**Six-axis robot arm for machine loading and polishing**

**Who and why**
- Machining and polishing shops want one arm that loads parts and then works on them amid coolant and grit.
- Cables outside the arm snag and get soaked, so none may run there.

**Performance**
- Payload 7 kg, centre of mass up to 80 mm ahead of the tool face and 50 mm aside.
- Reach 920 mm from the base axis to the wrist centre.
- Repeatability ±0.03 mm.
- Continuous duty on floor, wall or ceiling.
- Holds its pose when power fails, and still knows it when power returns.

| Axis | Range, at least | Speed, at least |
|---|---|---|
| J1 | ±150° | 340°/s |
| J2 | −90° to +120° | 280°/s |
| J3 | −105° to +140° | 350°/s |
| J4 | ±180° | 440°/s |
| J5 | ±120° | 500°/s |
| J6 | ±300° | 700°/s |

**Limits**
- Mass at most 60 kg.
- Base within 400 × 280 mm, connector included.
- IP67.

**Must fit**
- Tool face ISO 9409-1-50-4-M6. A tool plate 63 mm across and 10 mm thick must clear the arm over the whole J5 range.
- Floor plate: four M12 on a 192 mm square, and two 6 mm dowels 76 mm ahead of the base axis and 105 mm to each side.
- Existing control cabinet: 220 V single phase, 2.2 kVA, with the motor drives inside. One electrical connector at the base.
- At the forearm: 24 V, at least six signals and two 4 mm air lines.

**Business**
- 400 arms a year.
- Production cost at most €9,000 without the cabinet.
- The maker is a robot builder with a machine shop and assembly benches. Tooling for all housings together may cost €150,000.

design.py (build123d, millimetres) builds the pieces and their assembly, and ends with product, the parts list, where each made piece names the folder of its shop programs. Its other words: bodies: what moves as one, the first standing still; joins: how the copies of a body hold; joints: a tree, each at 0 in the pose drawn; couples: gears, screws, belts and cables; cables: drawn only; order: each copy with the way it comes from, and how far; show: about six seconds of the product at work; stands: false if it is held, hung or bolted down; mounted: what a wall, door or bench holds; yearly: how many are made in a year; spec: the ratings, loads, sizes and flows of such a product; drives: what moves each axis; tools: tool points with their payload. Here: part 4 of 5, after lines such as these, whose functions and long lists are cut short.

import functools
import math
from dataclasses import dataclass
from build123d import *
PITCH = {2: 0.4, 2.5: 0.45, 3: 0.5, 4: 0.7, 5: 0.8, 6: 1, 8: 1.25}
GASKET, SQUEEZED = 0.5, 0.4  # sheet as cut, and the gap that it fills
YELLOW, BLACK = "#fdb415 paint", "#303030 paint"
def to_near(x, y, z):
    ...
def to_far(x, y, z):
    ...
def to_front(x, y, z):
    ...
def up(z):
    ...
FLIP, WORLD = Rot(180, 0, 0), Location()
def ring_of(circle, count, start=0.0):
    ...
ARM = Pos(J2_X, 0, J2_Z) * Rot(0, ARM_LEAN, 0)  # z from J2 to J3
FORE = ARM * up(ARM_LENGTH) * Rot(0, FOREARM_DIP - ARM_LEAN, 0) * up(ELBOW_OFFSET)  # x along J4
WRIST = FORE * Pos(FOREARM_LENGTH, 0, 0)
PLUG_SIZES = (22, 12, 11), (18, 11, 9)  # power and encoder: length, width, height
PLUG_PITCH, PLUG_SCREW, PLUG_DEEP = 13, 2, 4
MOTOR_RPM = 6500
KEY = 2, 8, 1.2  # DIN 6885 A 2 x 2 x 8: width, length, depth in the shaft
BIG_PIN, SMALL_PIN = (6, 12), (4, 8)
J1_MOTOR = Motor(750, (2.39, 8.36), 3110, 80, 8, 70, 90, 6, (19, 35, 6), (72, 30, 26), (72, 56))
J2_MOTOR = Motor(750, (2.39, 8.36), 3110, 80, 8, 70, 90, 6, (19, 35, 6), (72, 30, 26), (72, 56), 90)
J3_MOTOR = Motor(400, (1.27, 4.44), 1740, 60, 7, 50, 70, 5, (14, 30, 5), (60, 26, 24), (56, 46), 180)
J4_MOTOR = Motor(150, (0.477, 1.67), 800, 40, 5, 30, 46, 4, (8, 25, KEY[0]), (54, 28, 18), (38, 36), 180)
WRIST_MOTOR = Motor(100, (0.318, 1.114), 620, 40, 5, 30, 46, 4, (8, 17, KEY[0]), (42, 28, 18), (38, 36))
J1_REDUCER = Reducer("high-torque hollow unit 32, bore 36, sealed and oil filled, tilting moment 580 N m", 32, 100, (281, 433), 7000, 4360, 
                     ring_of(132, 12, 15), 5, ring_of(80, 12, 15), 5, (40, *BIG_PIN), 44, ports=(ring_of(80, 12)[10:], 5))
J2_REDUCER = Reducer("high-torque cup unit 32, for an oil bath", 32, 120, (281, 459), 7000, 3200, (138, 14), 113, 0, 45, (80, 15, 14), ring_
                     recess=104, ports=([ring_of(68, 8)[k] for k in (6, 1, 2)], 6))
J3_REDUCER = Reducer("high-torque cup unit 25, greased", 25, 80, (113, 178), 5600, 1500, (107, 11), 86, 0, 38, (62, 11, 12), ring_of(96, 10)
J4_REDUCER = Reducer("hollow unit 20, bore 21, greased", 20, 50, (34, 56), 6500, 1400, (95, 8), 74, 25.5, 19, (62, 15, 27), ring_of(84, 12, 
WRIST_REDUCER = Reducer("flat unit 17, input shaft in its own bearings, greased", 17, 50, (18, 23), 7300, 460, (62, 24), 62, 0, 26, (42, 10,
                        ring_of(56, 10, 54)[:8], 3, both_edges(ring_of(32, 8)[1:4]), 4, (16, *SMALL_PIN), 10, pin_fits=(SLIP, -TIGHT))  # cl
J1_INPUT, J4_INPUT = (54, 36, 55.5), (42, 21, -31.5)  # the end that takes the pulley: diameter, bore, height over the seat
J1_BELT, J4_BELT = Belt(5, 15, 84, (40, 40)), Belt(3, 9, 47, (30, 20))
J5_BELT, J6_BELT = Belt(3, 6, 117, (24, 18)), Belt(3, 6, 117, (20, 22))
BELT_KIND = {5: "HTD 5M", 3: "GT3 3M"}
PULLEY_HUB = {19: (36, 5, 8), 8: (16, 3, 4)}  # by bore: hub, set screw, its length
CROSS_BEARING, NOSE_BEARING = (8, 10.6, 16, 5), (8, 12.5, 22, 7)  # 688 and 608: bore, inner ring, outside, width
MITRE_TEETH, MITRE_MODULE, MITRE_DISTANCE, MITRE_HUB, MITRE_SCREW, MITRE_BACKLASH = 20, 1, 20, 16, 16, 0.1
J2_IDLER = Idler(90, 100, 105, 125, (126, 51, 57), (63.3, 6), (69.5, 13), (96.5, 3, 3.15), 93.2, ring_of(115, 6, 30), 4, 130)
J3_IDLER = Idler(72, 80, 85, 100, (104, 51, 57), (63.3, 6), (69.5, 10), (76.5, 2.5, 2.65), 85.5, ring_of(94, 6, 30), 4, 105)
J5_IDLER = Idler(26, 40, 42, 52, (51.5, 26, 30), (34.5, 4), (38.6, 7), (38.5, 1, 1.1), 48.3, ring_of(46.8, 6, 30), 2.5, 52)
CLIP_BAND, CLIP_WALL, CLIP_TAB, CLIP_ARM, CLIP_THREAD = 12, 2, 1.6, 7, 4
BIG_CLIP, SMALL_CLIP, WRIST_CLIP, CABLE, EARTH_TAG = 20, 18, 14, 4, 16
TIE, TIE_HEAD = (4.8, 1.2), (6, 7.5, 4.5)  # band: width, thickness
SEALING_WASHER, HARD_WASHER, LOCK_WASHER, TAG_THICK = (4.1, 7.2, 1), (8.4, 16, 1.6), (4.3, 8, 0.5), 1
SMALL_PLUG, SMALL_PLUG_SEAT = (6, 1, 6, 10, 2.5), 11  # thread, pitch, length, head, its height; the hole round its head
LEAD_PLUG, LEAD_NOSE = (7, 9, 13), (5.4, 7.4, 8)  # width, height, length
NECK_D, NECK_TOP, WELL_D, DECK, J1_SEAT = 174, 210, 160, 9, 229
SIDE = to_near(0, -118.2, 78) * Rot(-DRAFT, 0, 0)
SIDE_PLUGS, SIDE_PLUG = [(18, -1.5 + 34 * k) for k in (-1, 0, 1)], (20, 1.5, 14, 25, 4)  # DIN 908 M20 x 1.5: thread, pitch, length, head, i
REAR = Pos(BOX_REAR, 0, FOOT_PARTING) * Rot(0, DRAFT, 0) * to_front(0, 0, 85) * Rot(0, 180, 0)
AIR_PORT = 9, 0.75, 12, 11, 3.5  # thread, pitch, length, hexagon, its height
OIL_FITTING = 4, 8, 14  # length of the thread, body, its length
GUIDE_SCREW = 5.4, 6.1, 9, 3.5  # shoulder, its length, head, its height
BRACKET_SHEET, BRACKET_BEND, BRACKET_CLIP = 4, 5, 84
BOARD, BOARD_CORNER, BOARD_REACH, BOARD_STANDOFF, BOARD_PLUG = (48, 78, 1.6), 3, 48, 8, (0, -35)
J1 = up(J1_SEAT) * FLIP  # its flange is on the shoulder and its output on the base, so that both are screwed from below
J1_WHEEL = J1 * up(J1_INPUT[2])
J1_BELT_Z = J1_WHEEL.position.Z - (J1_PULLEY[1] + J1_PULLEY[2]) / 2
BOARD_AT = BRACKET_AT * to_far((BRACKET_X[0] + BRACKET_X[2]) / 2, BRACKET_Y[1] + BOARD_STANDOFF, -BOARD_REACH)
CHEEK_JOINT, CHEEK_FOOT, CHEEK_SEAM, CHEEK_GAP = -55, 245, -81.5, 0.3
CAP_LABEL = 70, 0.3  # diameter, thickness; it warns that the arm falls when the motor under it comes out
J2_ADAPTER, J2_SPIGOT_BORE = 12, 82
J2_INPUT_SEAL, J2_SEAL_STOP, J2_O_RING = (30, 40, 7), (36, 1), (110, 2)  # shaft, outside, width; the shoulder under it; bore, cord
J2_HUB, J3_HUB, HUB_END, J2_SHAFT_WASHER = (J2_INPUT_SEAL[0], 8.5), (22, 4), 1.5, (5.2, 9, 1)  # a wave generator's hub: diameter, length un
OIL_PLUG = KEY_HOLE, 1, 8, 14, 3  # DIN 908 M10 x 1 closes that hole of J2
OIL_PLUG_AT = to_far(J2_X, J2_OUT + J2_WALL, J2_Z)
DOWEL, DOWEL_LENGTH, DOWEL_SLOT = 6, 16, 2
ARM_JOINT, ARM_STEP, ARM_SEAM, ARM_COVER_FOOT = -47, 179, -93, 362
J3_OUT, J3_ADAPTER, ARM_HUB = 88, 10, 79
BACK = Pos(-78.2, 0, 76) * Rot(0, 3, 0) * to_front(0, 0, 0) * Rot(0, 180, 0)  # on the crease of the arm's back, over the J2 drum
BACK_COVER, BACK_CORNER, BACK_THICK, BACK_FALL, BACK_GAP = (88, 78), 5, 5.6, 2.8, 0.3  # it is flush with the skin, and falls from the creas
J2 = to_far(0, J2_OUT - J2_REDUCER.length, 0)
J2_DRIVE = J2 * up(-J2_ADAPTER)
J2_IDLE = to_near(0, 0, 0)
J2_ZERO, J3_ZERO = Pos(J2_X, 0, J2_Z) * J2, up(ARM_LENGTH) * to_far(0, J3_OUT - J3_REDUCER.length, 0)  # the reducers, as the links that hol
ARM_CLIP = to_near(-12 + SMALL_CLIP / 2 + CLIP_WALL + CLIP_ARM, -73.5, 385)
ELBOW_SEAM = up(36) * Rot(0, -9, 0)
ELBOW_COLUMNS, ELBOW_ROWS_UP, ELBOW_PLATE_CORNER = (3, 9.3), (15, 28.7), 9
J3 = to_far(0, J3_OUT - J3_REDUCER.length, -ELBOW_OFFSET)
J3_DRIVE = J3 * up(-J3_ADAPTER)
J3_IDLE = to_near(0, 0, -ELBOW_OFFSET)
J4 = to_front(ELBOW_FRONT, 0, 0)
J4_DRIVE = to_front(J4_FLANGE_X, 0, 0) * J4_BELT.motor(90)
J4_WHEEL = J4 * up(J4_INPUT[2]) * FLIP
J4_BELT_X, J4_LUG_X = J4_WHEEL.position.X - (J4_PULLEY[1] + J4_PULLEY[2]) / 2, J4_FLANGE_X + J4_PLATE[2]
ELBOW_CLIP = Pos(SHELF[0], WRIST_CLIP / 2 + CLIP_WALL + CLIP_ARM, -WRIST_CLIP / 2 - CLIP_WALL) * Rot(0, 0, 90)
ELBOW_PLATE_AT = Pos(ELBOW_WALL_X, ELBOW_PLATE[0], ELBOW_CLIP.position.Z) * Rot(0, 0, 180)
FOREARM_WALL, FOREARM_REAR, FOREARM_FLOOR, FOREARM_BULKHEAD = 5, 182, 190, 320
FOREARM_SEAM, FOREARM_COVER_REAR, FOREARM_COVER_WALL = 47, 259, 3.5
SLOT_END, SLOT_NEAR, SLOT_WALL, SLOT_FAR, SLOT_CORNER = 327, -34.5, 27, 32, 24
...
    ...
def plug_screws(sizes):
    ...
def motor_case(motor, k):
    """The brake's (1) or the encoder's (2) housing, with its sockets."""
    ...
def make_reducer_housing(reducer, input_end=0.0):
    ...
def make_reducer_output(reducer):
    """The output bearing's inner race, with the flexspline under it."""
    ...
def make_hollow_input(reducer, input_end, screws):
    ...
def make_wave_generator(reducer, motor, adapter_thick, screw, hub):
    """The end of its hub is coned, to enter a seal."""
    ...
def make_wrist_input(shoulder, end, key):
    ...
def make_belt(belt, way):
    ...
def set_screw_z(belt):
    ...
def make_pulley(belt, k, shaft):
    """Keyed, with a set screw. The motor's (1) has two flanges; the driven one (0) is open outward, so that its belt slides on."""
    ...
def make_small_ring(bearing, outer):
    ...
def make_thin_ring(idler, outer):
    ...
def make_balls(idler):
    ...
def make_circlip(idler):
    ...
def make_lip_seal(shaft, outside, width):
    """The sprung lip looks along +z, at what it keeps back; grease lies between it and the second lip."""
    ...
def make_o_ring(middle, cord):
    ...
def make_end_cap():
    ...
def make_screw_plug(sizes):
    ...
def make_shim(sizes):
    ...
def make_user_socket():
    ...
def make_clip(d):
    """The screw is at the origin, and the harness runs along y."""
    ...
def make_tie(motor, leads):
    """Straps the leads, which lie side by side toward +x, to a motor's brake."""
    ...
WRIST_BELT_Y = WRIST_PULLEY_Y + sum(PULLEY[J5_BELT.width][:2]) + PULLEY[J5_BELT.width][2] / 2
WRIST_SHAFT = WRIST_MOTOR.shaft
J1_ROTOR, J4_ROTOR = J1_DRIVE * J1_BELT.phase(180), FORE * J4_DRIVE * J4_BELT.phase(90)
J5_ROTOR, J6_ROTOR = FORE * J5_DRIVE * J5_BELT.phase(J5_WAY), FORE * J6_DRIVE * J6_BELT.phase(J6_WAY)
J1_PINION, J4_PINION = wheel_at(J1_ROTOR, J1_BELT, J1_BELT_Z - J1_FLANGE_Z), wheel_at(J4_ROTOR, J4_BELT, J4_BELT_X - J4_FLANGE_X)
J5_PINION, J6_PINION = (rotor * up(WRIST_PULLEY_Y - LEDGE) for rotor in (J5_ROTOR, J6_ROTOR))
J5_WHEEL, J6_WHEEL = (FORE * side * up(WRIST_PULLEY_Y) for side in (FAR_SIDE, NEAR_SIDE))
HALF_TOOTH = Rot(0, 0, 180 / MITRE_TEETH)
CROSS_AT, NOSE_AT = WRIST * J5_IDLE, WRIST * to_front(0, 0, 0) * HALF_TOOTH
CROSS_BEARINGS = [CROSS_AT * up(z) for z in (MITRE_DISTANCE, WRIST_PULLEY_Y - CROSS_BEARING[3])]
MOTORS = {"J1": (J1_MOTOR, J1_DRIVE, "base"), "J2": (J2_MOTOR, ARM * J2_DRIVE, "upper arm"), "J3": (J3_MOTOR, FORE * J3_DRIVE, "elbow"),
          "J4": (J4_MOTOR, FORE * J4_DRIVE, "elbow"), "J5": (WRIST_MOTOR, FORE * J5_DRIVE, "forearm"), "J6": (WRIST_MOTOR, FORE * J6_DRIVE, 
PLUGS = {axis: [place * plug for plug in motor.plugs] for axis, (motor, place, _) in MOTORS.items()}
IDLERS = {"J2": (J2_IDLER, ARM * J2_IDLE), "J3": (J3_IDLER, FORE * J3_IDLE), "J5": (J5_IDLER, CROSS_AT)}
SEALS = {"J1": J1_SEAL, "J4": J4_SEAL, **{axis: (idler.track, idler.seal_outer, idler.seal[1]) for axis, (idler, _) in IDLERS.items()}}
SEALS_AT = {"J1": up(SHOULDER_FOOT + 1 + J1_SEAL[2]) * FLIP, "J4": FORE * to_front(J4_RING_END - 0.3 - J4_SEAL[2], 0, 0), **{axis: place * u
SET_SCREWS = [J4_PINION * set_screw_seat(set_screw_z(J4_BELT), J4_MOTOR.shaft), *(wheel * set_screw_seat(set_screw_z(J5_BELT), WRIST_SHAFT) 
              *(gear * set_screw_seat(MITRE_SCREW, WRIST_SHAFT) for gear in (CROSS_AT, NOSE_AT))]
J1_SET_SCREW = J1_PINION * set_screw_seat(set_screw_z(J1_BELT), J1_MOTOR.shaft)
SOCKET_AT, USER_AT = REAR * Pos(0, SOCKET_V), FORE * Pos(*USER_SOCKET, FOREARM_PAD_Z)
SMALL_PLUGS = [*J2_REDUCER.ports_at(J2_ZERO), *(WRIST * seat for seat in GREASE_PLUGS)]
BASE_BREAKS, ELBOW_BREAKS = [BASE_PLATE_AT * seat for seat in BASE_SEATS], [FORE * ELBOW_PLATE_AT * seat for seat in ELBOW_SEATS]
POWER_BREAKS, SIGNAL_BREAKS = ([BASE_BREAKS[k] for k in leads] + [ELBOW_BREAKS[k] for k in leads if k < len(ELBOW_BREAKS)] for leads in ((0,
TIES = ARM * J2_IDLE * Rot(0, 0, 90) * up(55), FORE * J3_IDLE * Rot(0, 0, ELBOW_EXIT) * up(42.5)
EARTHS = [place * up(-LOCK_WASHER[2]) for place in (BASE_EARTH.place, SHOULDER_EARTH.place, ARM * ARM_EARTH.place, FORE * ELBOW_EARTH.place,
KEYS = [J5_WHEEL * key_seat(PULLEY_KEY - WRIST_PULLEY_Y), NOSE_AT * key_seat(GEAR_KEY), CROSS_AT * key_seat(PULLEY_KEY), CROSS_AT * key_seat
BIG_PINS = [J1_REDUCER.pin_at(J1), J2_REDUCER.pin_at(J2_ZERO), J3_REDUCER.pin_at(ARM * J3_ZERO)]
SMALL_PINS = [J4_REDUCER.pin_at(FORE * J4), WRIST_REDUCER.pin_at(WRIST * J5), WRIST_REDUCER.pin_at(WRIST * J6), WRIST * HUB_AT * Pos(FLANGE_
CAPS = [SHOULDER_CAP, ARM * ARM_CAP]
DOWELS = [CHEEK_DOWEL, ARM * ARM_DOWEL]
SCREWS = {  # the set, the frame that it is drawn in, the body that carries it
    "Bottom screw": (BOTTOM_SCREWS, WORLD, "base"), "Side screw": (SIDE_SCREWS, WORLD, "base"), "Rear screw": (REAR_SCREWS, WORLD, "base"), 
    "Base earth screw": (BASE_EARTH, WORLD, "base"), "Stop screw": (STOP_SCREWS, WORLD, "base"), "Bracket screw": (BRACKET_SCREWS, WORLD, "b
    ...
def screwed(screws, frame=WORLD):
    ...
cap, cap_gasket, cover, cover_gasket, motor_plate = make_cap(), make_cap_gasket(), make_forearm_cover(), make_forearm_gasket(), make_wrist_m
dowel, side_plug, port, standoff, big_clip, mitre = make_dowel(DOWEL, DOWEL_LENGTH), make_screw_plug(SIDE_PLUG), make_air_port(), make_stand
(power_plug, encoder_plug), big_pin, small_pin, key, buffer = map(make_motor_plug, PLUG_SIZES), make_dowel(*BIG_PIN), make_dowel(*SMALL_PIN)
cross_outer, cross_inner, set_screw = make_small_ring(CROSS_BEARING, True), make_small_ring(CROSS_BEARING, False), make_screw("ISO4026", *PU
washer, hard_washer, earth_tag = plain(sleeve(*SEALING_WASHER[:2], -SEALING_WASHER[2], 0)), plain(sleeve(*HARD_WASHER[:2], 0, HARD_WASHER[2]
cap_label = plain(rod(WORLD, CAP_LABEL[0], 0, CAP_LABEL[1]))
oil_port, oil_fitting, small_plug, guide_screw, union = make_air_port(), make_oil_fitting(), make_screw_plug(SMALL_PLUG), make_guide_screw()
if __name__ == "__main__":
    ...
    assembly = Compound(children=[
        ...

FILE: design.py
        J1_SET_SCREW * make_screw("ISO4026", *PULLEY_HUB[19][1:]),  # J1 set screw-1
        up(J1_BELT_Z) * make_belt(J1_BELT, 180),  # J1 belt-1
        J1_WHEEL * make_j1_pulley(),  # J1 pulley-1
        J1 * make_reducer_housing(J1_REDUCER, J1_REDUCER.shaft),  # J1 reducer housing-1
        J1 * make_reducer_output(J1_REDUCER),  # J1 reducer output-1
        J1 * make_hollow_input(J1_REDUCER, J1_INPUT, J1_PULLEY_SCREWS),  # J1 reducer input-1
        up(J1_SEAT + J1_REDUCER.below) * make_j1_tube(),  # J1 tube-1
        SEALS_AT["J1"] * make_lip_seal(*SEALS["J1"]),  # J1 seal-1
        WORLD * make_shoulder(),  # Shoulder-1
        WORLD * make_shoulder_cheek(),  # Shoulder cheek-1
        WORLD * make_shoulder_cover(),  # Shoulder cover-1
        to_near(0, CHEEK_SEAM, 0) * make_shoulder_gasket(),  # Shoulder gasket-1
        *[place * cap for place in CAPS],  # Cap
        *[place * up(-ARM_CAP_SCREWS.grip) * cap_gasket for place in CAPS],  # Cap gasket
        *[place * cap_label for place in CAPS],  # Cap label
        *[place * up(-DOWEL_LENGTH / 2) * dowel for place in DOWELS],  # Dowel
        *[place * up(-BIG_PIN[1] / 2) * big_pin for place in BIG_PINS],  # Output dowel
        *[place * up(-SMALL_PIN[1] / 2) * small_pin for place in SMALL_PINS],  # Wrist dowel
        OIL_PLUG_AT * make_screw_plug(OIL_PLUG),  # Oil plug-1
        *[place * small_plug for place in SMALL_PLUGS],  # Port plug
        *[seat * up(-HARD_WASHER[2]) * hard_washer for seat in J2_OUTPUT_SCREWS.seats()],  # J2 output washer
        ARM * make_upper_arm(),  # Upper arm-1
        ARM * BACK * make_back_cover(),  # Back cover-1
        ARM * BACK * up(-BACK_THICK - SQUEEZED) * make_back_gasket(),  # Back gasket-1
        ARM * J2_DRIVE * make_j2_adapter(),  # J2 adapter-1
        ARM * J2 * up(-J2_INPUT_SEAL[2]) * make_lip_seal(*J2_INPUT_SEAL),  # J2 input seal-1
        ARM * J2 * up(-o_ring_groove(J2_O_RING[1])[1] / 2) * make_o_ring(sum(J2_O_RING), J2_O_RING[1]),  # J2 O-ring-1
        ARM * J2_SHAFT_SCREW.place * plain(sleeve(*J2_SHAFT_WASHER[:2], -J2_SHAFT_WASHER[2], 0)),  # J2 shaft washer-1
        ARM * J2_DRIVE * make_stator(J2_MOTOR),  # J2 motor stator-1
        ARM * J2_DRIVE * make_rotor(J2_MOTOR),  # J2 motor rotor-1
        ARM * J2_DRIVE * motor_case(J2_MOTOR, 1),  # J2 motor brake-1
        ARM * J2_DRIVE * motor_case(J2_MOTOR, 2),  # J2 motor encoder-1
        ARM * J2 * make_reducer_housing(J2_REDUCER),  # J2 reducer housing-1
        J2_ZERO * make_reducer_output(J2_REDUCER),  # J2 reducer output-1
        ARM * J2 * make_wave_generator(J2_REDUCER, J2_MOTOR, J2_ADAPTER, J2_SHAFT_SCREW, J2_HUB),  # J2 reducer input-1
        ARM * J2_IDLE * make_j2_trunnion(),  # J2 trunnion-1
        SEALS_AT["J2"] * make_lip_seal(*SEALS["J2"]),  # J2 seal-1
        ARM * J2_IDLE * up(J2_IDLER.bearing[0]) * make_thin_ring(J2_IDLER, True),  # J2 bearing outer ring-1
        ARM * J2_IDLE * up(J2_IDLER.bearing[0]) * make_thin_ring(J2_IDLER, False),  # J2 bearing inner ring-1
        ARM * J2_IDLE * up(J2_IDLER.bearing[0]) * make_balls(J2_IDLER),  # J2 bearing balls-1
        ARM * J2_IDLE * up(sum(J2_IDLER.bearing)) * make_circlip(J2_IDLER),  # J2 circlip-1
        ARM * J2_IDLE * up(J2_IDLER.end) * make_j2_guard(),  # J2 guard-1
        TIES[0] * make_tie(J2_MOTOR, 13),  # J2 cable tie-1
        ARM * make_arm_cheek(),  # Arm cheek-1
        ARM * make_arm_cover(),  # Arm cover-1
        ARM * to_near(0, ARM_SEAM, 0) * make_arm_gasket(),  # Arm gasket-1

        ARM * ARM_CLIP * make_clip(SMALL_CLIP),  # Arm clip-1
        FORE * make_elbow(),  # Elbow-1
        FORE * J3_DRIVE * make_j3_adapter(),  # J3 adapter-1
        FORE * J3_DRIVE * make_stator(J3_MOTOR),  # J3 motor stator-1
        FORE * J3_DRIVE * make_rotor(J3_MOTOR),  # J3 motor rotor-1
        FORE * J3_DRIVE * motor_case(J3_MOTOR, 1),  # J3 motor brake-1
        FORE * J3_DRIVE * motor_case(J3_MOTOR, 2),  # J3 motor encoder-1
        FORE * J3 * make_reducer_housing(J3_REDUCER),  # J3 reducer housing-1
        ARM * J3_ZERO * make_reducer_output(J3_REDUCER),  # J3 reducer output-1
        FORE * J3 * make_wave_generator(J3_REDUCER, J3_MOTOR, J3_ADAPTER, J3_SHAFT_SCREW, J3_HUB),  # J3 reducer input-1
        FORE * J3_IDLE * make_j3_trunnion(),  # J3 trunnion-1
        SEALS_AT["J3"] * make_lip_seal(*SEALS["J3"]),  # J3 seal-1
        FORE * J3_IDLE * up(J3_IDLER.bearing[0]) * make_thin_ring(J3_IDLER, True),  # J3 bearing outer ring-1
        FORE * J3_IDLE * up(J3_IDLER.bearing[0]) * make_thin_ring(J3_IDLER, False),  # J3 bearing inner ring-1
        FORE * J3_IDLE * up(J3_IDLER.bearing[0]) * make_balls(J3_IDLER),  # J3 bearing balls-1
        FORE * J3_IDLE * up(sum(J3_IDLER.bearing)) * make_circlip(J3_IDLER),  # J3 circlip-1
        FORE * J3_IDLE * up(J3_IDLER.end) * make_j3_guard(),  # J3 guard-1
        TIES[1] * make_tie(J3_MOTOR, 11),  # J3 cable tie-1
        FORE * ELBOW_CLIP * make_clip(WRIST_CLIP),  # Elbow clip-1
        FORE * ELBOW_PLATE_AT * make_elbow_connector_plate(),  # Elbow connector plate-1
        FORE * make_elbow_cover(),  # Elbow cover-1
        FORE * ELBOW_SEAM * make_elbow_gasket(),  # Elbow gasket-1
        FORE * J4_DRIVE * make_j4_motor_plate(),  # J4 motor plate-1
        FORE * J4_DRIVE * make_stator(J4_MOTOR),  # J4 motor stator-1
        J4_ROTOR * make_rotor(J4_MOTOR),  # J4 motor rotor-1
        FORE * J4_DRIVE * motor_case(J4_MOTOR, 1),  # J4 motor brake-1
        FORE * J4_DRIVE * motor_case(J4_MOTOR, 2),  # J4 motor encoder-1
        J4_PINION * make_pulley(J4_BELT, 1, J4_MOTOR.shaft),  # J4 motor pulley-1
        FORE * to_front(J4_BELT_X, 0, 0) * make_belt(J4_BELT, 90),  # J4 belt-1
        FORE * J4_WHEEL * make_j4_pulley(),  # J4 pulley-1
        FORE * J4 * make_reducer_housing(J4_REDUCER, J4_INPUT[0]),  # J4 reducer housing-1
        FORE * J4 * make_reducer_output(J4_REDUCER),  # J4 reducer output-1
        FORE * J4 * make_hollow_input(J4_REDUCER, J4_INPUT, J4_PULLEY_SCREWS),  # J4 reducer input-1
        FORE * J4 * make_j4_ring(),  # J4 ring-1
        SEALS_AT["J4"] * make_lip_seal(*SEALS["J4"]),  # J4 seal-1
        FORE * to_front(FOREARM_REAR, 0, 0) * make_j4_tube(),  # J4 tube-1
        FORE * make_forearm(),  # Forearm-1
        FORE * to_front(FOREARM_REAR, 0, 0) * FLIP * make_j4_sleeve(),  # J4 sleeve-1
        *[FORE * side * cover for side in (WORLD, FLIP)],  # Forearm cover
        *[FORE * side * to_near(0, -FOREARM_SEAM, 0) * cover_gasket for side in (WORLD, FLIP)],  # Forearm gasket
        FORE * to_front(SLOT_END, 0, 0) * make_end_cap(),  # End cap-1
        FORE * FOREARM_CLIP * make_clip(WRIST_CLIP),  # Forearm clip-1
        USER_AT * make_user_socket(),  # User socket-1
        *[FORE * place * motor_plate for place in (J5_DRIVE, J6_DRIVE)],  # Wrist motor plate
        FORE * J5_DRIVE * make_stator(WRIST_MOTOR),  # J5 motor stator-1
        J5_ROTOR * make_rotor(WRIST_MOTOR),  # J5 motor rotor-1
        FORE * J5_DRIVE * motor_case(WRIST_MOTOR, 1),  # J5 motor brake-1
        FORE * J5_DRIVE * motor_case(WRIST_MOTOR, 2),  # J5 motor encoder-1
        J5_PINION * make_pulley(J5_BELT, 1, WRIST_SHAFT),  # J5 motor pulley-1
        FORE * FAR_SIDE * up(WRIST_BELT_Y) * make_belt(J5_BELT, J5_WAY),  # J5 belt-1
        J5_WHEEL * make_pulley(J5_BELT, 0, WRIST_SHAFT),  # J5 pulley-1
        FORE * J5_PLATE_AT * make_j5_plate(),  # J5 plate-1
        WRIST * J5 * make_reducer_housing(WRIST_REDUCER, WRIST_REDUCER.shaft),  # J5 reducer housing-1
        WRIST * J5 * make_reducer_output(WRIST_REDUCER),  # J5 reducer output-1
        WRIST * J5 * make_wrist_input(WRIST_PULLEY_Y - J5.position.Y, CROSS_SHAFT[2] - J5.position.Y, PULLEY_KEY - J5.position.Y),  # J5 reducer input-1
        WRIST * make_wrist_body(),  # Wrist body-1
        CROSS_AT * make_j5_trunnion(),  # J5 trunnion-1
        SEALS_AT["J5"] * make_lip_seal(*SEALS["J5"]),  # J5 seal-1
        CROSS_AT * up(J5_IDLER.bearing[0]) * make_thin_ring(J5_IDLER, True),  # J5 bearing outer ring-1
        CROSS_AT * up(J5_IDLER.bearing[0]) * make_thin_ring(J5_IDLER, False),  # J5 bearing inner ring-1
        CROSS_AT * up(J5_IDLER.bearing[0]) * make_balls(J5_IDLER),  # J5 bearing balls-1
        CROSS_AT * up(sum(J5_IDLER.bearing)) * make_circlip(J5_IDLER),  # J5 circlip-1
        FORE * J6_DRIVE * make_stator(WRIST_MOTOR),  # J6 motor stator-1
        J6_ROTOR * make_rotor(WRIST_MOTOR),  # J6 motor rotor-1
        FORE * J6_DRIVE * motor_case(WRIST_MOTOR, 1),  # J6 motor brake-1
        FORE * J6_DRIVE * motor_case(WRIST_MOTOR, 2),  # J6 motor encoder-1
        J6_PINION * make_pulley(J6_BELT, 1, WRIST_SHAFT),  # J6 motor pulley-1
        FORE * NEAR_SIDE * up(WRIST_BELT_Y) * make_belt(J6_BELT, J6_WAY),  # J6 belt-1
        J6_WHEEL * make_pulley(J6_BELT, 0, WRIST_SHAFT),  # J6 pulley-1
        CROSS_AT * make_cross_shaft(),  # Cross shaft-1
        CROSS_BEARINGS[1] * up(-0.2) * FLIP * make_lip_seal(*CROSS_SEAL),  # Cross shaft seal-1
        CROSS_AT * up(sum(cartridge_groove()[2:]) / 2) * make_o_ring(sum(cartridge_groove()[:2]) / 2, CARTRIDGE_O_RING[1]),  # Cartridge O-ring-1
        NOSE_AT * up(MITRE_DISTANCE) * make_shim(MITRE_SHIM),  # Mitre shim-1
        CROSS_BEARINGS[0] * up(CROSS_BEARING[3]) * make_shim(CROSS_SHIM),  # Cross shim-1
        *[place * cross_outer for place in CROSS_BEARINGS],  # Cross bearing outer ring
        *[place * cross_inner for place in CROSS_BEARINGS],  # Cross bearing inner ring
        *[place * mitre for place in (CROSS_AT, NOSE_AT)],  # Mitre gear
        NOSE_AT * up(BEARING_DISTANCE) * make_small_ring(NOSE_BEARING, True),  # Nose bearing outer ring-1
        NOSE_AT * up(BEARING_DISTANCE) * make_small_ring(NOSE_BEARING, False),  # Nose bearing inner ring-1
        WRIST * J6 * make_reducer_housing(WRIST_REDUCER, WRIST_REDUCER.shaft),  # J6 reducer housing-1
        WRIST * J6 * make_reducer_output(WRIST_REDUCER),  # J6 reducer output-1
        WRIST * J6 * HALF_TOOTH * make_wrist_input(NOSE_END - BEARING_DISTANCE - NOSE_BEARING[3], NOSE_END - CROSS_SHAFT[1], NOSE_END - GEAR_KEY),  # J6 reducer input-1
        WRIST * HUB_AT * make_flange_hub(),  # Flange hub-1
        WRIST * FLANGE_AT * make_tool_flange(),  # Tool flange-1
        *[place * power_plug for place, _ in PLUGS.values()],  # Motor plug
        *[place * encoder_plug for _, place in PLUGS.values()],  # Encoder plug
        *[place * key for place in KEYS],  # Key
        *[place * set_screw for place in SET_SCREWS],  # Set screw
        *screwed(BOTTOM_SCREWS),  # Bottom screw
        *screwed(SIDE_SCREWS),  # Side screw
        *screwed(REAR_SCREWS),  # Rear screw
        *screwed(SOCKET_SCREWS),  # Connector screw
        *screwed(BASE_EARTH),  # Base earth screw
        *screwed(STOP_SCREWS),  # Stop screw
        *screwed(BRACKET_SCREWS),  # Bracket screw
        *screwed(BASE_CLIP_SCREW),  # Base clip screw
        *screwed(BOARD_SCREWS),  # Board screw
        *screwed(J1_FLANGE_SCREWS),  # J1 flange screw
        *screwed(J1_MOTOR_SCREWS),  # J1 motor screw
        *screwed(J1_PLATE_SCREWS),  # J1 plate screw
        *screwed(BASE_PLATE_SCREWS),  # Base plate screw
        *screwed(ELBOW_PLATE_SCREWS, FORE),  # Elbow plate screw
        *screwed(FOREARM_CLIP_SCREW, FORE),  # Forearm clip screw
        *screwed(BACK_SCREWS, ARM),  # Back cover screw
        *screwed(J1_PULLEY_SCREWS),  # J1 pulley screw
        *screwed(J1_OUTPUT_SCREWS),  # J1 output screw
        *screwed(SHOULDER_CAP_SCREWS),  # Shoulder cap screw
        *screwed(CHEEK_BOLTS),  # Cheek bolt
        *screwed(SHOULDER_CLIP_SCREW),  # Shoulder clip screw
        *screwed(SHOULDER_EARTH),  # Shoulder earth screw
        *screwed(SHOULDER_COVER_SCREWS),  # Shoulder cover screw
        *screwed(J2_OUTPUT_SCREWS),  # J2 output screw
        *screwed(J2_FLANGE_SCREWS, ARM),  # J2 flange screw
        *screwed(J2_MOTOR_SCREWS, ARM),  # J2 motor screw
        *screwed(J2_SHAFT_SCREW, ARM),  # J2 shaft screw
        *screwed(J2_TRUNNION_SCREWS, ARM),  # J2 trunnion screw
        *screwed(ARM_LOW_BOLTS, ARM),  # Arm low bolt
        *screwed(ARM_HIGH_BOLTS, ARM),  # Arm high bolt
        *screwed(ARM_CLIP_SCREW, ARM),  # Arm clip screw
        *screwed(ARM_EARTH, ARM),  # Arm earth screw
        *screwed(ELBOW_EARTH, FORE),  # Elbow earth screw
        *screwed(ELBOW_CLIP_SCREW, FORE),  # Elbow clip screw
        *screwed(FOREARM_EARTH, FORE),  # Forearm earth screw
        *screwed(ARM_COVER_SCREWS, ARM),  # Arm cover screw
        *screwed(ARM_CAP_SCREWS, ARM),  # Arm cap screw
        *screwed(J3_OUTPUT_SCREWS, ARM),  # J3 output screw
        *screwed(J3_FLANGE_SCREWS, FORE),  # J3 flange screw
        *screwed(J3_MOTOR_SCREWS, FORE),  # J3 motor screw
        *screwed(J3_SHAFT_SCREW, FORE),  # J3 shaft screw
        *screwed(J3_TRUNNION_SCREWS, FORE),  # J3 trunnion screw
        *screwed(ELBOW_COVER_SCREWS, FORE),  # Elbow cover screw
        *screwed(J4_FLANGE_SCREWS, FORE),  # J4 flange screw
        *screwed(J4_MOTOR_SCREWS, FORE),  # J4 motor screw
        *screwed(J4_PLATE_SCREWS, FORE),  # J4 plate screw
        *screwed(J4_PULLEY_SCREWS, FORE),  # J4 pulley screw
        *screwed(J4_OUTPUT_SCREWS, FORE),  # J4 output screw
        *screwed(J5_MOTOR_SCREWS, FORE),  # J5 motor screw
        *screwed(J6_MOTOR_SCREWS, FORE),  # J6 motor screw
        *screwed(J5_LEDGE_SCREWS, FORE),  # J5 ledge screw
        *screwed(J6_LEDGE_SCREWS, FORE),  # J6 ledge screw
        *screwed(J5_PLATE_SCREWS, FORE),  # J5 plate screw
        *screwed(NEAR_COVER_SCREWS, FORE),  # Near cover screw
        *screwed(FAR_COVER_SCREWS, FORE),  # Far cover screw
        *screwed(FAR_NOSE_SCREW, FORE),  # Far nose screw
        *screwed(J5_FLANGE_SCREWS, WRIST),  # J5 flange screw
        *screwed(J5_OUTPUT_SCREWS, WRIST),  # J5 output screw
        *screwed(J5_TRUNNION_SCREWS, WRIST),  # J5 trunnion screw
        *screwed(J6_FLANGE_SCREWS, WRIST),  # J6 flange screw
        *screwed(J6_OUTPUT_SCREWS, WRIST),  # J6 output screw
        *screwed(TOOL_FLANGE_SCREWS, WRIST),  # Tool flange screw
    ])


# ================================================================ product
def numbered(name, count):
    return [f"{name}-{k + 1}" for k in range(count)]


def named(text):
    """Copies from a list of names; one without a number is the first."""
    return [name if name[-1].isdigit() and "-" in name else name + "-1" for name in text.split(", ")]


def point(place):
    return [round(v, 4) for v in place.position]


def way(place):
    return [round(v, 6) for v in Plane(place).z_dir]


def made(name, material, finish):
    return {name: {"folder": name.lower().replace(" ", "_"), "material": material, "finish": finish}}


def bought(name, material, finish, grams, threads=(), **more):
    return {"bought": name, "material": material, "finish": finish, "grams": round(grams, 1), **({"threads": list(threads)} if threads else {}), **more}


def thread(place, d, start, end, pitch=None, male=False):
    return {"male": male, "d": d, "pitch": pitch or PITCH[d], "from": point(place * up(start)), "to": point(place * up(end))}


def motor_pieces(axis):  # the unit's mass is shared among its parts by rule of thumb, as is a reducer's and a bearing's
    motor = MOTORS[axis][0]
    name = f"AC servo motor {motor.watts} W 220 V, {motor.torque[0]} N m, peak {motor.torque[1]} N m, {MOTOR_RPM} rpm at most, 24 V brake, absolute encoder, shaft seal, thermal protector ({axis})"
    sockets = [[thread(seat * spot, PLUG_SCREW, 0, -PLUG_DEEP - 1) for seat, sizes in motor.sockets(k) for spot in plug_screws(sizes)] for k in range(3)]
    shaft = [thread(up(motor.shaft[1]), shaft_thread(motor), 0, -15)] if shaft_thread(motor) else []
    return {f"{axis} motor stator": bought(name, "steel", "black paint", 0.54 * motor.grams, sockets[0]), f"{axis} motor rotor": bought(name, "steel", "bright steel", 0.15 * motor.grams, shaft),
            f"{axis} motor brake": bought(name, "steel", "dark grey paint", 0.26 * motor.grams, sockets[1]), f"{axis} motor encoder": bought(name, "plastic", "black plastic", 0.05 * motor.grams, sockets[2])}


def plug_piece(name, sizes, finish, grams):
    return bought(name, "PBT-GF30 V0", finish, grams, [thread(spot, PLUG_SCREW, 0, -PLUG_DEEP, male=True) for spot in plug_screws(sizes)])

def reducer_pieces(axis, reducer, pulley_screws=None, end=0.0, finish="grey steel"):
    name = f"strain wave reducer, {reducer.name}, {reducer.ratio} to 1, {reducer.torque[0]} N m on average, peak {reducer.torque[1]} N m, {reducer.rpm} rpm ({axis})"
    outputs = [thread(Pos(*spot, reducer.length), reducer.output_screw, 0, 0.5 - reducer.output[1]) for spot in reducer.output_spots]
    outputs += [thread(port, reducer.ports[1], 0, -reducer.output[1]) for port in reducer.ports_at(WORLD)]
    inputs = [thread(Pos(*spot, end), pulley_screws.d, 0, -math.copysign(10, end)) for spot in pulley_screws.spots] if pulley_screws else []
    return {f"{axis} reducer housing": bought(name, "alloy steel", finish, 0.63 * reducer.grams), f"{axis} reducer output": bought(name, "bearing steel", "bright steel", 0.19 * reducer.grams, outputs),
            f"{axis} reducer input": bought(name, "alloy steel", "bright steel", 0.18 * reducer.grams, inputs)}


def pulley_piece(belt, k, shaft, grams):
    d, (hub, screw, _) = shaft[0], PULLEY_HUB[shaft[0]]
    name = f"timing pulley {BELT_KIND[belt.pitch]}, {belt.wheels[k]} teeth, {belt.width} mm belt, {'two flanges' if k else 'one flange'}, bore {d} with keyway"
    return bought(name, "aluminium 6061", "aluminium", grams, [thread(to_far(0, 0, set_screw_z(belt)), screw, d / 2, hub / 2)])


def belt_piece(belt):
    length = belt.teeth * belt.pitch
    return bought(f"timing belt {BELT_KIND[belt.pitch]}, {belt.width} wide, endless, {length} long, {belt.teeth} teeth", "rubber", "black rubber", length * belt.width * belt.pitch / 1400, flexible=True)


def seal_piece(sizes, kind):
    return bought("rotary shaft seal {} x {} x {}, two lips, ".format(*sizes) + kind, "rubber", "black rubber", (sizes[1] ** 2 - sizes[0] ** 2) * sizes[2] / 700)


def idler_pieces(axis, kilonewtons, grams, clip_grams, clip="DIN 471"):
    idler = IDLERS[axis][0]
    name = f"thin section bearing {idler.seat} x {idler.outer} x {idler.bearing[1]}, radial, clearance C3, {kilonewtons} kN"
    return {f"{axis} bearing outer ring": bought(name, "bearing steel", "ground steel", 0.46 * grams), f"{axis} bearing inner ring": bought(name, "bearing steel", "ground steel", 0.41 * grams),
            f"{axis} bearing balls": bought(name, "steel balls in a brass cage", "brass", 0.13 * grams),
            f"{axis} circlip": bought(f"shaft circlip {clip} {idler.seat} x {idler.clip[1]}, groove {idler.clip[0]} x {idler.clip[2]}", "spring steel", "blackened spring steel", clip_grams)}


# The castings come from the foundry heat treated to T6
CAST, BAR, STEEL, SHAFTING, RUBBER = "aluminium A356", "aluminium 6061-T6", "steel C45", "hardened shaft steel", "rubber NBR"
MAIN_CONNECTOR = "heavy-duty bulkhead connector size 10B, modular, 20 power contacts 500 V 16 A, 36 signal contacts 4 A and earth, IP67, with flange gasket"  # its lever is on the cable's hood
USER_CONNECTOR = "circular connector M12 A, 12 pins, 30 V 1.5 A, M16 panel thread with O-ring, with screw cap"
PIECES = {
    **made("Base", CAST, BLACK), **made("Bottom plate", "mild steel S235", "zinc steel"), **made("Side plate", BAR, BLACK), **made("Rear panel", BAR, BLACK), **made("Stop block", STEEL, "blackened steel"),
    **made("Harness bracket", "aluminium 5052-H32", "aluminium"), **made("Battery board", "FR4", "green plastic"), **made("J1 motor plate", "mild steel S235", "zinc steel"),
    **made("Base connector plate", "aluminium 5052-H32", "aluminium"), **made("Elbow connector plate", "aluminium 5052-H32", "aluminium"), **made("Back cover", BAR, YELLOW),
    **made("J4 ring", BAR, YELLOW), **made("Cap", BAR, YELLOW), **made("Tool flange", STEEL, "blackened steel"), **made("Flange hub", STEEL, "blackened steel"), **made("Cross shaft", SHAFTING, "bright steel"),
    **{k: v for name in ("Shoulder", "Shoulder cheek", "Shoulder cover", "Upper arm", "Arm cheek", "Arm cover", "Elbow", "Elbow cover", "Forearm", "Forearm cover", "Wrist body") for k, v in made(name, CAST, YELLOW).items()},
    **{k: v for name in ("Bottom", "Side", "Rear", "Shoulder", "Cap", "Back", "Arm", "Elbow", "Forearm") for k, v in made(f"{name} gasket", RUBBER, "black rubber").items()},
    **{k: v for name in ("J1 pulley", "J4 pulley", "J2 adapter", "J3 adapter") for k, v in made(name, BAR, "aluminium").items()},
    **{k: v for name in ("J2 trunnion", "J3 trunnion", "J5 trunnion", "J1 sleeve", "J4 sleeve") for k, v in made(name, STEEL, "bright steel").items()},
    **{k: v for name in ("J4 motor plate", "Wrist motor plate", "J5 plate") for k, v in made(name, "mild steel S235", "zinc steel").items()},
    **{k: v for name in ("J1 tube", "J4 tube", "J2 guard", "J3 guard") for k, v in made(name, "acetal (POM)", "white plastic").items()}, **made("Stop buffer", RUBBER, "black rubber"),
    **{k: v for axis in MOTORS for k, v in motor_pieces(axis).items()},
    **reducer_pieces("J1", J1_REDUCER, J1_PULLEY_SCREWS, J1_INPUT[2]), **reducer_pieces("J2", J2_REDUCER), **reducer_pieces("J3", J3_REDUCER),
    **reducer_pieces("J4", J4_REDUCER, J4_PULLEY_SCREWS, J4_INPUT[2]), **reducer_pieces("J5", WRIST_REDUCER), **reducer_pieces("J6", WRIST_REDUCER, finish=YELLOW),
    **idler_pieces("J2", 18.3, 310, 54), **idler_pieces("J3", 15, 152, 27), **idler_pieces("J5", 3.4, 34, 3, "light series"),
    **{f"{axis} seal": seal_piece(sizes, "nbr, stainless spring, greased between its lips") for axis, sizes in SEALS.items()},  # narrow sizes, made to order
    "J2 input seal": seal_piece(J2_INPUT_SEAL, "fkm, for 1 bar and 12 m/s"), "Cross shaft seal": seal_piece(CROSS_SEAL, "fkm"),
    "J2 O-ring": bought("O-ring {} x {}, fkm 75".format(*J2_O_RING), "rubber", "black rubber", 2), "Cartridge O-ring": bought("O-ring {} x {}, nbr 70".format(*CARTRIDGE_O_RING), "rubber", "black rubber", 0.3),
    "J2 shaft washer": bought("bonded sealing washer {} x {} x {}, fkm on steel".format(*J2_SHAFT_WASHER), "steel", "zinc steel", 0.3),
    **{name: bought("shim ring {} x {} x {}, from a set in steps of 0.05".format(*sizes), "steel", "bright steel", 0.15) for name, sizes in (("Mitre shim", MITRE_SHIM), ("Cross shim", CROSS_SHIM))},
    "Port plug": bought("screw plug M6, steel, hexagon socket 3, with captive sealing ring", "steel", "zinc steel", 2.3, [thread(WORLD, SMALL_PLUG[0], 0, -SMALL_PLUG[2], male=True)]),
    "Oil port": bought("self-closing bulkhead coupling M9 x 0.75, 4 mm tube, 10 bar, fkm seals", "brass, nickel plated", "nickel", 7, [thread(WORLD, AIR_PORT[0], 0, -AIR_PORT[2], AIR_PORT[1], True)]),
    "Oil fitting": bought("straight push-in fitting M5, 4 mm tube, round body with hexagon socket, fkm seals", "brass, nickel plated", "nickel", 4, [thread(WORLD, J1_REDUCER.ports[1], 0, -OIL_FITTING[0], male=True)]),
    "Air union": bought("straight push-in union, 4 mm tube, 10 bar", "PBT", "grey plastic", 2),
    "J1 guide screw": bought("shoulder screw {} x {}, M4, hexagon socket 3".format(*GUIDE_SCREW), "steel", "black steel", 3, [thread(WORLD, J1_GUIDE_SCREWS.d, -GUIDE_SCREW[1], -J1_GUIDE_SCREWS.length, male=True)]),
    **{f"{kind} lead {half}": bought(f"in-line {half}, keyed, latching, {poles}", "PA66 V0", finish, 1.5) for half in ("plug", "socket")
       for kind, poles, finish in (("Power", "6 poles, 250 V 6 A, 16 A peak", "orange plastic"), ("Signal", "12 poles, 30 V 1.5 A", "black plastic"))},
    "J1 belt": belt_piece(J1_BELT), "J4 belt": belt_piece(J4_BELT), "J5 belt": belt_piece(J5_BELT), "J6 belt": belt_piece(J6_BELT),
    "J1 motor pulley": pulley_piece(J1_BELT, 1, J1_MOTOR.shaft, 165), "J4 motor pulley": pulley_piece(J4_BELT, 1, J4_MOTOR.shaft, 9),
    "J5 motor pulley": pulley_piece(J5_BELT, 1, WRIST_SHAFT, 7), "J5 pulley": pulley_piece(J5_BELT, 0, WRIST_SHAFT, 9),
    "J6 motor pulley": pulley_piece(J6_BELT, 1, WRIST_SHAFT, 8), "J6 pulley": pulley_piece(J6_BELT, 0, WRIST_SHAFT, 7),
    "Mitre gear": bought("mitre gear module 1, 20 teeth, bore 8 with keyway, hardened", "hardened steel", "blackened steel", 15, [thread(to_far(0, 0, MITRE_SCREW), 3, CROSS_SHAFT[0] / 2, MITRE_HUB / 2)]),
    "Cross bearing outer ring": {"bought": "BEARING 688"}, "Cross bearing inner ring": {"bought": "BEARING 688"},
    "Nose bearing outer ring": {"bought": "BEARING 608"}, "Nose bearing inner ring": {"bought": "BEARING 608"},
    "Motor plug": plug_piece("servo motor power plug, low angle type, keyed, 6 poles, 250 V 16 A, two captive screws M2", PLUG_SIZES[0], "orange plastic", 7),
    "Encoder plug": plug_piece("servo motor encoder plug, low angle type, keyed, 7 poles, 30 V 1 A, two captive screws M2", PLUG_SIZES[1], "black plastic", 5),
    "Key": bought("parallel key DIN 6885 A {0} x {0} x {1}".format(*KEY), "steel", "bright steel", 0.2), "J2 output washer": {"bought": "ISO7089 M8"},  # hardened, 300 HV
    "Oil plug": bought("screw plug DIN908 M10x1, steel, hexagon socket 5, with captive sealing ring", "steel", "zinc steel", 7, [thread(WORLD, OIL_PLUG[0], 0, -OIL_PLUG[2], OIL_PLUG[1], True)]),
    "Output dowel": {"bought": "ISO2338 {}x{}".format(*BIG_PIN)}, "Wrist dowel": {"bought": "ISO2338 {}x{}".format(*SMALL_PIN)},
    "Main connector housing": bought(MAIN_CONNECTOR, "aluminium", "grey paint", 100), "Main connector insert": bought(MAIN_CONNECTOR, "polycarbonate", "light grey plastic", 75),
    "User socket": bought(USER_CONNECTOR, "brass, nickel plated", "nickel", 33, [thread(WORLD, USER_THREAD[0], 0, -USER_THREAD[2], USER_THREAD[1], True)]),
    "Air port": bought("bulkhead push-in coupling M9 x 0.75, 4 mm tube, 10 bar", "brass, nickel plated", "nickel", 6, [thread(WORLD, AIR_PORT[0], 0, -AIR_PORT[2], AIR_PORT[1], True)]),
    "Side plug": bought("screw plug DIN908 M20x1.5, steel, hexagon socket 10, with captive sealing ring", "steel", "zinc steel", 42, [thread(WORLD, SIDE_PLUG[0], 0, -SIDE_PLUG[2], SIDE_PLUG[1], True)]),
    "End cap": bought("sealing end cap {} x {}, nbr on steel".format(*END_CAP), "rubber", YELLOW, 18), "Earth terminal": bought("crimp ring terminal M4, uninsulated, 2.5 mm2", "copper, tinned", "tin", 1),
    "Cap label": bought("warning label {} x {}, laminated polyester, self-adhesive: hang or prop the arm before the motor comes out, its brake leaves with it".format(*CAP_LABEL), "plastic", "orange plastic", 1.6),
    "Standoff": bought("male-female hexagon standoff M3 x 8 + 4, 5.5 across flats, brass", "brass", "brass", 1.6, [thread(WORLD, 3, 0, -BRACKET_SHEET, male=True), thread(up(BOARD_STANDOFF), 3, 0, -6)]),
    **{name: bought(f"cable clamp {d} mm, cushioned steel band, M{CLIP_THREAD}", "zinc steel", "zinc steel", d / 2) for name, d in (("Harness clip", BIG_CLIP), ("Arm clip", SMALL_CLIP), ("Elbow clip", WRIST_CLIP), ("Forearm clip", WRIST_CLIP))},
    **{f"{axis} cable tie": bought(f"cable tie {TIE[0]} x {length}, heat stabilised", "PA66", "black plastic", 2, flexible=True) for axis, length in (("J2", 300), ("J3", 250))},
    "Toothed lock washer": bought("toothed lock washer DIN 6797 A, {} x {} x {}, zinc plated".format(*LOCK_WASHER), "spring steel", "zinc steel", 0.1),
    "Sealing washer": bought("bonded sealing washer {} x {} x {}, nbr on steel".format(*SEALING_WASHER), "steel", "zinc steel", 0.2),
    "Dowel": {"bought": f"ISO2338 {DOWEL}x{DOWEL_LENGTH}"}, "Set screw": {"bought": "ISO4026 M{}x{}".format(*PULLEY_HUB[8][1:])}, "J1 set screw": {"bought": "ISO4026 M{}x{}".format(*PULLEY_HUB[19][1:])},
    **{name: {"bought": f"{screws.standard} M{screws.d}x{screws.length}", "finish": screws.finish} for name, (screws, _, _) in SCREWS.items()}}


def screws_of(name):
    return numbered(name, len(SCREWS[name][0].spots))


def plugs_of(axis):
    return [f"{name} plug-{axis[1]}" for name in ("Motor", "Encoder")]


def case_of(axis):
    return named(f"{axis} motor stator, {axis} motor brake, {axis} motor encoder")


def breaks(half, places):
    """The plugs or the sockets of the in-line connectors at places."""
    return [f"{kind} lead {half}-{k + 1}" for kind, seats in (("Power", POWER_BREAKS), ("Signal", SIGNAL_BREAKS)) for k, seat in enumerate(seats) if seat in places]


LINKS = {
    "base": [],
    "shoulder": named("Shoulder, Shoulder cheek, Shoulder cover, Shoulder gasket, Cap-1, Cap gasket-1, Cap label-1, Dowel-1, Output dowel-2, Oil plug, Harness clip-2, Earth terminal-2, Toothed lock washer-2, J1 reducer housing, J1 tube, J1 seal, "
                      "J2 reducer output, J2 seal, J2 bearing outer ring") + numbered("J2 output washer", 8) + numbered("Port plug", 3),
    "upper arm": named("Upper arm, Arm cheek, Arm cover, Arm gasket, Arm clip, Cap-2, Cap gasket-2, Cap label-2, Dowel-2, J2 adapter, J2 reducer housing, J2 trunnion, J2 bearing inner ring, J2 bearing balls, J2 circlip, J2 cable tie, "
                       "J2 guard, J2 input seal, J2 O-ring, Back cover, Back gasket, Earth terminal-3, Toothed lock washer-3, Output dowel-3, J3 reducer output, J3 seal, J3 bearing outer ring"),
    "elbow": named("Elbow, Elbow cover, Elbow gasket, J3 adapter, J3 reducer housing, J3 trunnion, J3 bearing inner ring, J3 bearing balls, J3 circlip, J3 cable tie, J3 guard, "
                   "Elbow clip, Earth terminal-4, Toothed lock washer-4, J4 motor plate, J4 belt, J4 reducer housing, J4 ring, J4 seal, Elbow connector plate")
    + numbered("Air union", 2) + breaks("socket", ELBOW_BREAKS) + breaks("plug", ELBOW_BREAKS),
    "forearm": named("Forearm, Forearm cover-1, Forearm cover-2, Forearm gasket-1, Forearm gasket-2, J4 reducer output, J4 tube, Forearm clip, End cap, User socket, Air port-3, Air port-4, "
                     "J4 sleeve, Wrist dowel-1, Earth terminal-5, Toothed lock washer-5, Wrist motor plate-1, Wrist motor plate-2, J5 belt, J6 belt, J5 plate, J5 reducer housing, J5 seal, J5 bearing outer ring"),
    "wrist": named("Wrist body, Wrist dowel-2, J5 reducer output, J5 trunnion, J5 bearing inner ring, J5 bearing balls, J5 circlip, Cross bearing outer ring-1, Cross bearing outer ring-2, Nose bearing outer ring, J6 reducer housing, "
                   "Cross shaft seal, Cross shim, Cartridge O-ring, Port plug-4, Port plug-5"),
    "flange": named("Tool flange, Flange hub, J6 reducer output, Wrist dowel-3, Wrist dowel-4"),
    "J1 input": named("J1 reducer input, J1 pulley"), "J1 rotor": named("J1 motor rotor, J1 motor pulley, J1 set screw"),
    "J2 rotor": named("J2 motor rotor, J2 reducer input, J2 shaft washer"), "J3 rotor": named("J3 motor rotor, J3 reducer input"),
    "J4 input": named("J4 reducer input, J4 pulley"), "J4 rotor": named("J4 motor rotor, J4 motor pulley, Set screw-1"),
    "J5 input": named("J5 reducer input, J5 pulley, Key-1, Set screw-3"), "J5 rotor": named("J5 motor rotor, J5 motor pulley, Set screw-2"),
    "J6 input": named("J6 reducer input, Mitre gear-2, Mitre shim, Nose bearing inner ring, Key-2, Set screw-7"), "J6 rotor": named("J6 motor rotor, J6 motor pulley, Set screw-4"),
    "cross shaft": named("Cross shaft, Mitre gear-1, J6 pulley, Cross bearing inner ring-1, Cross bearing inner ring-2, Key-3, Key-4, Set screw-5, Set screw-6")}
BODIES = {body: copies + [copy for name, (_, _, on) in SCREWS.items() if on == body for copy in screws_of(name)]
          + [copy for axis, (_, _, on) in MOTORS.items() if on == body for copy in case_of(axis) + plugs_of(axis)] for body, copies in LINKS.items()}


def hinge(name, on, moves, place, limits=None, posed=0.0):
    return {"name": name, "type": "hinge", "on": on, "moves": moves, "at": point(place), "axis": way(place), **({"range": [limit - posed for limit in limits]} if limits else {})}


def reduced(follows, axis, ratio, turns="output"):
    return {"follows": follows, "drive": axis, "ratio": ratio, "between": named(f"{axis} reducer input, {axis} reducer {turns}"), "unit": True}


def belted(axis, drive):
    return {"follows": f"{axis} rotor", "drive": drive, "between": named(f"{axis} motor pulley, {axis} pulley"), "belt": f"{axis} belt-1"}


def drive(axis, reducer, belt, speed, **more):
    """Torques and speed are the motor's through belt and reducer, as far as the reducer's limits allow."""
    ratio = reducer.ratio + (reducer is J1_REDUCER)
    total = ratio * (belt.wheels[0] / belt.wheels[1] if belt else 1)
    rated, peak = (round(min(torque * total * EFFICIENCY, limit), 1) for torque, limit in zip(MOTORS[axis][0].torque, reducer.torque))
    return {"joint": axis, "by": named(f"{axis} motor stator, {axis} motor rotor"), "rated": rated, "peak": peak,
            "speed": min(speed, round(6 * MOTOR_RPM / total), round(6 * reducer.rpm / ratio)), "brake": True, **more}


EFFICIENCY = 0.7


def put(copies, place=None, travel=40):
    """A step of the assembly: the copies come along the z of place."""
    return {"put": copies if isinstance(copies, list) else [copies] if copies[0] == "@" else named(copies), **({"from": way(place), "travel": travel} if place else {})}


def moved(place, travel):
    return [round(travel * v, 4) for v in way(place)]


def drive_in(name):
    screws, frame, _ = SCREWS[name]
    return put(screws_of(name), frame * screws.place, screws.length + 5)


def group(name, steps, place, travel):
    return [{"group": name, "steps": steps}, put("@" + name, place, travel)]


def motor_steps(axis):
    return [put(case_of(axis) + named(f"{axis} motor rotor")), put(plugs_of(axis), PLUGS[axis][0], 15)]


def reducer_of(axis):
    return named(f"{axis} reducer housing, {axis} reducer output, {axis} reducer input")


def bearing_of(axis):
    return named(f"{axis} bearing outer ring, {axis} bearing inner ring, {axis} bearing balls")


def set_screw_step(k):
    return put(f"Set screw-{k}", SET_SCREWS[k - 1], 12)


def cap_steps(k, screws):
    return [put(f"Cap gasket-{k}", CAPS[k - 1], 30), put(f"Cap-{k}", CAPS[k - 1], 30), drive_in(screws), put(f"Cap label-{k}", CAPS[k - 1], 30)]


def key_step(k):
    return put(f"Key-{k}", KEYS[k - 1], 10)


def earth_steps(k, screw, travel=40):
    return [put(f"Earth terminal-{k}", EARTHS[k - 1], travel), put(f"Toothed lock washer-{k}", EARTHS[k - 1], travel), drive_in(screw)]


def coaxial_drive(axis, seals=(), washers=()):
    steps = [*motor_steps(axis), put(f"{axis} adapter", FAR), drive_in(f"{axis} motor screw"), *(put(seal, FAR) for seal in seals), put(reducer_of(axis), FAR, 50),
             *(put(washer, FAR, 25) for washer in washers), drive_in(f"{axis} shaft screw"), put(f"Output dowel-{axis[1]}", FAR, 15)]
    return group(f"{axis} drive", steps, FAR, 180) \
        + [drive_in(f"{axis} flange screw"), {**put(f"{axis} cable tie"), "in_place": "tied"}, put(f"{axis} trunnion", NEAR, 60), drive_in(f"{axis} trunnion screw")]


def belted_motor(axis, plate, screw, side):
    """The motor with its plate and its pulley."""
    return [*motor_steps(axis), put(plate, side), drive_in(f"{axis} motor screw"), put(f"{axis} motor pulley", side), set_screw_step(screw), put(f"{axis} belt", side, 20)]


def wrist_motor(axis, k, side):
    """As the motor goes in, its slack belt slides on the open pulley. The motor is then drawn back, and the screws are driven."""
    return group(f"{axis} motor", belted_motor(axis, f"Wrist motor plate-{k}", 2 * k, side), side, 120) + [drive_in(f"{axis} ledge screw")]


def elbow_plug(n):
    """Down beside the J4 motor, outward to its column, and forward into its socket."""
    seat, aside = ELBOW_BREAKS[n], 1.2 + n % ELBOW_COLUMNS[0] * ELBOW_COLUMNS[1]
    return {"put": breaks("plug", [seat]), "path": [moved(seat, LEAD_NOSE[2] + 2), moved(NEAR, aside), moved(FORE, 80)]}


ABOVE, BELOW, NEAR, FAR, AHEAD = up(1), FLIP, to_near(0, 0, 0), to_far(0, 0, 0), FORE * J4
ORDER = [  # the harness comes made up and tested; it is threaded link by link as the arm grows, its slim plugs first
    put("Base"), put("J1 sleeve", ABOVE), put("Stop block", ABOVE), drive_in("Stop screw"), put("Stop buffer-1", NEAR, 10), put("Stop buffer-2", FAR, 10),
    *group("shoulder", [put("Shoulder"), put("Dowel-1", NEAR, 20), put("J1 seal", BELOW, 20), put("J1 tube", BELOW, 50), put(reducer_of("J1"), BELOW, 110), drive_in("J1 flange screw"),
                        put("Output dowel-1", BELOW, 15), put("J1 pulley", BELOW), drive_in("J1 pulley screw")], ABOVE, 90), drive_in("J1 output screw"), put(numbered("Oil fitting", 2), BELOW, 20),
    *group("J1 motor", [*motor_steps("J1"), put("J1 motor plate", ABOVE, 50), drive_in("J1 motor screw"), put("J1 motor pulley", ABOVE), put("J1 set screw", J1_SET_SCREW, 20), put("J1 belt", ABOVE)], BELOW, 190),
    put(numbered("J1 guide screw", 2), BELOW, 20), drive_in("J1 plate screw"),
    *group("upper arm", [put("Upper arm"), put("Dowel-2", NEAR, 20), *coaxial_drive("J2", ("J2 input seal", "J2 O-ring"), ("J2 shaft washer",))], NEAR, 220),
    put(numbered("J2 output washer", 8), FAR, 25), drive_in("J2 output screw"), put("Oil plug", FAR, 25), put(numbered("Port plug", 3), FAR, 25), *cap_steps(1, "Shoulder cap screw"),
    *group("shoulder cheek", [put("Shoulder cheek"), put("J2 seal", FAR, 20)], NEAR, 60), put(bearing_of("J2"), NEAR, 30), drive_in("Cheek bolt"), put("J2 circlip", NEAR, 20), put("J2 guard", NEAR, 30),
    *group("elbow", [
        put("Elbow"), *coaxial_drive("J3"),
        *group("J4 reducer", [put(reducer_of("J4")), put("Wrist dowel-1", AHEAD, 15), put("J4 pulley", FORE * J4_WHEEL), drive_in("J4 pulley screw")], AHEAD, 70),
        put("J4 ring", AHEAD), drive_in("J4 flange screw"), put("J4 seal", AHEAD, 20),
        put("Elbow clip", FORE, 80), drive_in("Elbow clip screw"), *earth_steps(4, "Elbow earth screw", 80),
        {"group": "elbow connectors", "steps": [put("Elbow connector plate"), *(put(breaks("socket", [seat]), AHEAD, 15) for seat in ELBOW_BREAKS)]},
        {"put": ["@elbow connectors"], "path": [moved(FORE, 6), moved(FORE * Rot(64, 0, 0), 25), moved(FORE, 70)]}, drive_in("Elbow plate screw"),
        # The J4 motor is lowered into the elbow and pushed forward, so that its slack belt slides on the open pulley
        {"group": "J4 motor", "steps": belted_motor("J4", "J4 motor plate", 1, AHEAD)},
        {"put": ["@J4 motor"], "path": [moved(AHEAD, -14), moved(FORE, 110)]}, drive_in("J4 plate screw")], NEAR, 200),
    drive_in("J3 output screw"), *cap_steps(2, "Arm cap screw"),
    *group("arm cheek", [put("Arm cheek"), put("J3 seal", FAR, 20)], NEAR, 60), put(bearing_of("J3"), NEAR, 40), drive_in("Arm low bolt"), drive_in("Arm high bolt"),
    put("J3 circlip", NEAR, 30), put("J3 guard", NEAR, 30),
    put("J4 tube", AHEAD, 90), *group("forearm", [put("Forearm"), put("J4 sleeve", AHEAD * FLIP, 20)], AHEAD, 40), drive_in("J4 output screw"),
    {"put": named("Forearm clip"), "path": [moved(FORE, COIL[0]), moved(AHEAD, 270)]}, drive_in("Forearm clip screw"), put("End cap", AHEAD, 170), *earth_steps(5, "Forearm earth screw"),
    put("User socket", FORE, 20), put("Air port-3, Air port-4", FORE, 20), *group("wrist body", [put("Wrist body"), put("Wrist dowel-2", FAR, 25)], AHEAD, 100),
    *group("J5 reducer", [put(reducer_of("J5")), key_step(1), put("J5 pulley", FAR), set_screw_step(3), put("J5 plate", FAR), drive_in("J5 flange screw")], FAR, 50), drive_in("J5 plate screw"), drive_in("J5 output screw"),
    *group("J6 reducer", [put(reducer_of("J6")), put("Nose bearing outer ring, Nose bearing inner ring", AHEAD * FLIP), put("Mitre shim", AHEAD * FLIP), key_step(2),
                          put("Mitre gear-2", AHEAD * FLIP), set_screw_step(7)], AHEAD, 60),
    drive_in("J6 flange screw"),
    *group("flange hub", [put("Flange hub"), put("Wrist dowel-3", AHEAD * FLIP, 15), put("Wrist dowel-4", AHEAD, 15)], AHEAD, 40), drive_in("J6 output screw"), put("Tool flange", AHEAD), drive_in("Tool flange screw"),
    *group("cartridge", [
        put("J5 trunnion"), {**put("Cartridge O-ring"), "in_place": "opened"}, put("Cross shaft seal", NEAR, 20), put("Cross shim", FAR, 20),
        put("Cross bearing outer ring-1, Cross bearing inner ring-1", FAR, 20), put("Cross bearing outer ring-2, Cross bearing inner ring-2", NEAR, 20),
        *group("cross shaft", [put("Cross shaft"), key_step(3), put("J6 pulley", NEAR), set_screw_step(5)], NEAR, 60), key_step(4), put("Mitre gear-1", FAR), set_screw_step(6)], NEAR, 60),
    drive_in("J5 trunnion screw"), put("J5 seal", NEAR), put(bearing_of("J5"), NEAR), put("J5 circlip", NEAR), put("Port plug-4, Port plug-5", AHEAD * FLIP, 15),
    *wrist_motor("J5", 1, FAR), *wrist_motor("J6", 2, NEAR),
    put("Harness clip-2", NEAR), drive_in("Shoulder clip screw"), *earth_steps(2, "Shoulder earth screw"), put("Arm clip", NEAR), drive_in("Arm clip screw"), *earth_steps(3, "Arm earth screw"),
    *group("bracket", [put("Harness bracket"), put(numbered("Standoff", 4), BOARD_AT, 15), put("Battery board", BOARD_AT), drive_in("Board screw"),
                       put("Base connector plate", BASE_BREAKS[0] * FLIP, 35), drive_in("Base plate screw"), put(breaks("socket", BASE_BREAKS), BASE_BREAKS[0] * FLIP, 15)], SIDE, 140), drive_in("Bracket screw"),
    put("Harness clip-1", SIDE, 140), drive_in("Base clip screw"), *earth_steps(1, "Base earth screw"),
    put(breaks("plug", BASE_BREAKS), BASE_BREAKS[0], 12), *(elbow_plug(n) for n in (2, 1, 0, 4, 3)), put(numbered("Air union", 2), FORE, 40),
    put("Bottom gasket", BELOW), put("Bottom plate", BELOW), drive_in("Bottom screw"),
    *group("rear panel", [put("Rear panel"), put("Main connector housing, Main connector insert", REAR), put(numbered("Sealing washer", 4), REAR), drive_in("Connector screw"),
                          put("Air port-1, Air port-2, Oil port-1, Oil port-2", REAR, 20), put("Rear gasket", REAR * FLIP)], REAR, 40), drive_in("Rear screw"),
    put("Side gasket", SIDE), put("Side plate", SIDE), drive_in("Side screw"), put(numbered("Side plug", 3), SIDE, 25),
    put("Shoulder gasket", NEAR), put("Shoulder cover", NEAR), drive_in("Shoulder cover screw"), put("Arm gasket", NEAR), put("Arm cover", NEAR), drive_in("Arm cover screw"),
    put("Back gasket", ARM * BACK), put("Back cover", ARM * BACK), drive_in("Back cover screw"), put("Elbow gasket", FORE * ELBOW_SEAM), put("Elbow cover", FORE * ELBOW_SEAM), drive_in("Elbow cover screw"),
    put("Forearm gasket-1", NEAR), put("Forearm cover-1", NEAR), drive_in("Near cover screw"), put("Forearm gasket-2", FAR), put("Forearm cover-2", FAR), drive_in("Far cover screw"), drive_in("Far nose screw")]


# ---------------------------------------------------------------- harness
LANES = [(0, 0), *ring_of(2 * CABLE, 6), *ring_of(2 * CABLE * math.sqrt(3), 6, 30), *ring_of(4 * CABLE - 1, 6)]  # the leads side by side in a round bundle
THICK_CABLE, EARTH_WIRE, EARTH_LANE, LAST_LANE = 5, 2, 13, (0, 5.7)
BREAK_LANES, AIR_LANES = (0, 2, 3, 4, 5, 7, 8, 9, 10, 11, 12), (1, 6)  # the lane of each in-line connector's lead, and of the air tubes
BEND = 3.2 * CABLE
X, Y, Z = (1, 0, 0), (0, 1, 0), (0, 0, 1)


def passing(body, frame, at, heading, across=X, lane=(0, 0)):
    place = frame * Plane(at, x_dir=Vector(across) - Vector(heading).normalized() * Vector(across).dot(Vector(heading).normalized()), z_dir=heading).location * Pos(*lane)
    return [body, point(place), way(place)]


def into(body, place, height):
    return [body, point(place * up(height)), way(place * FLIP)]

def out_of(body, place, height):
    return [body, point(place * up(height)), way(place)]
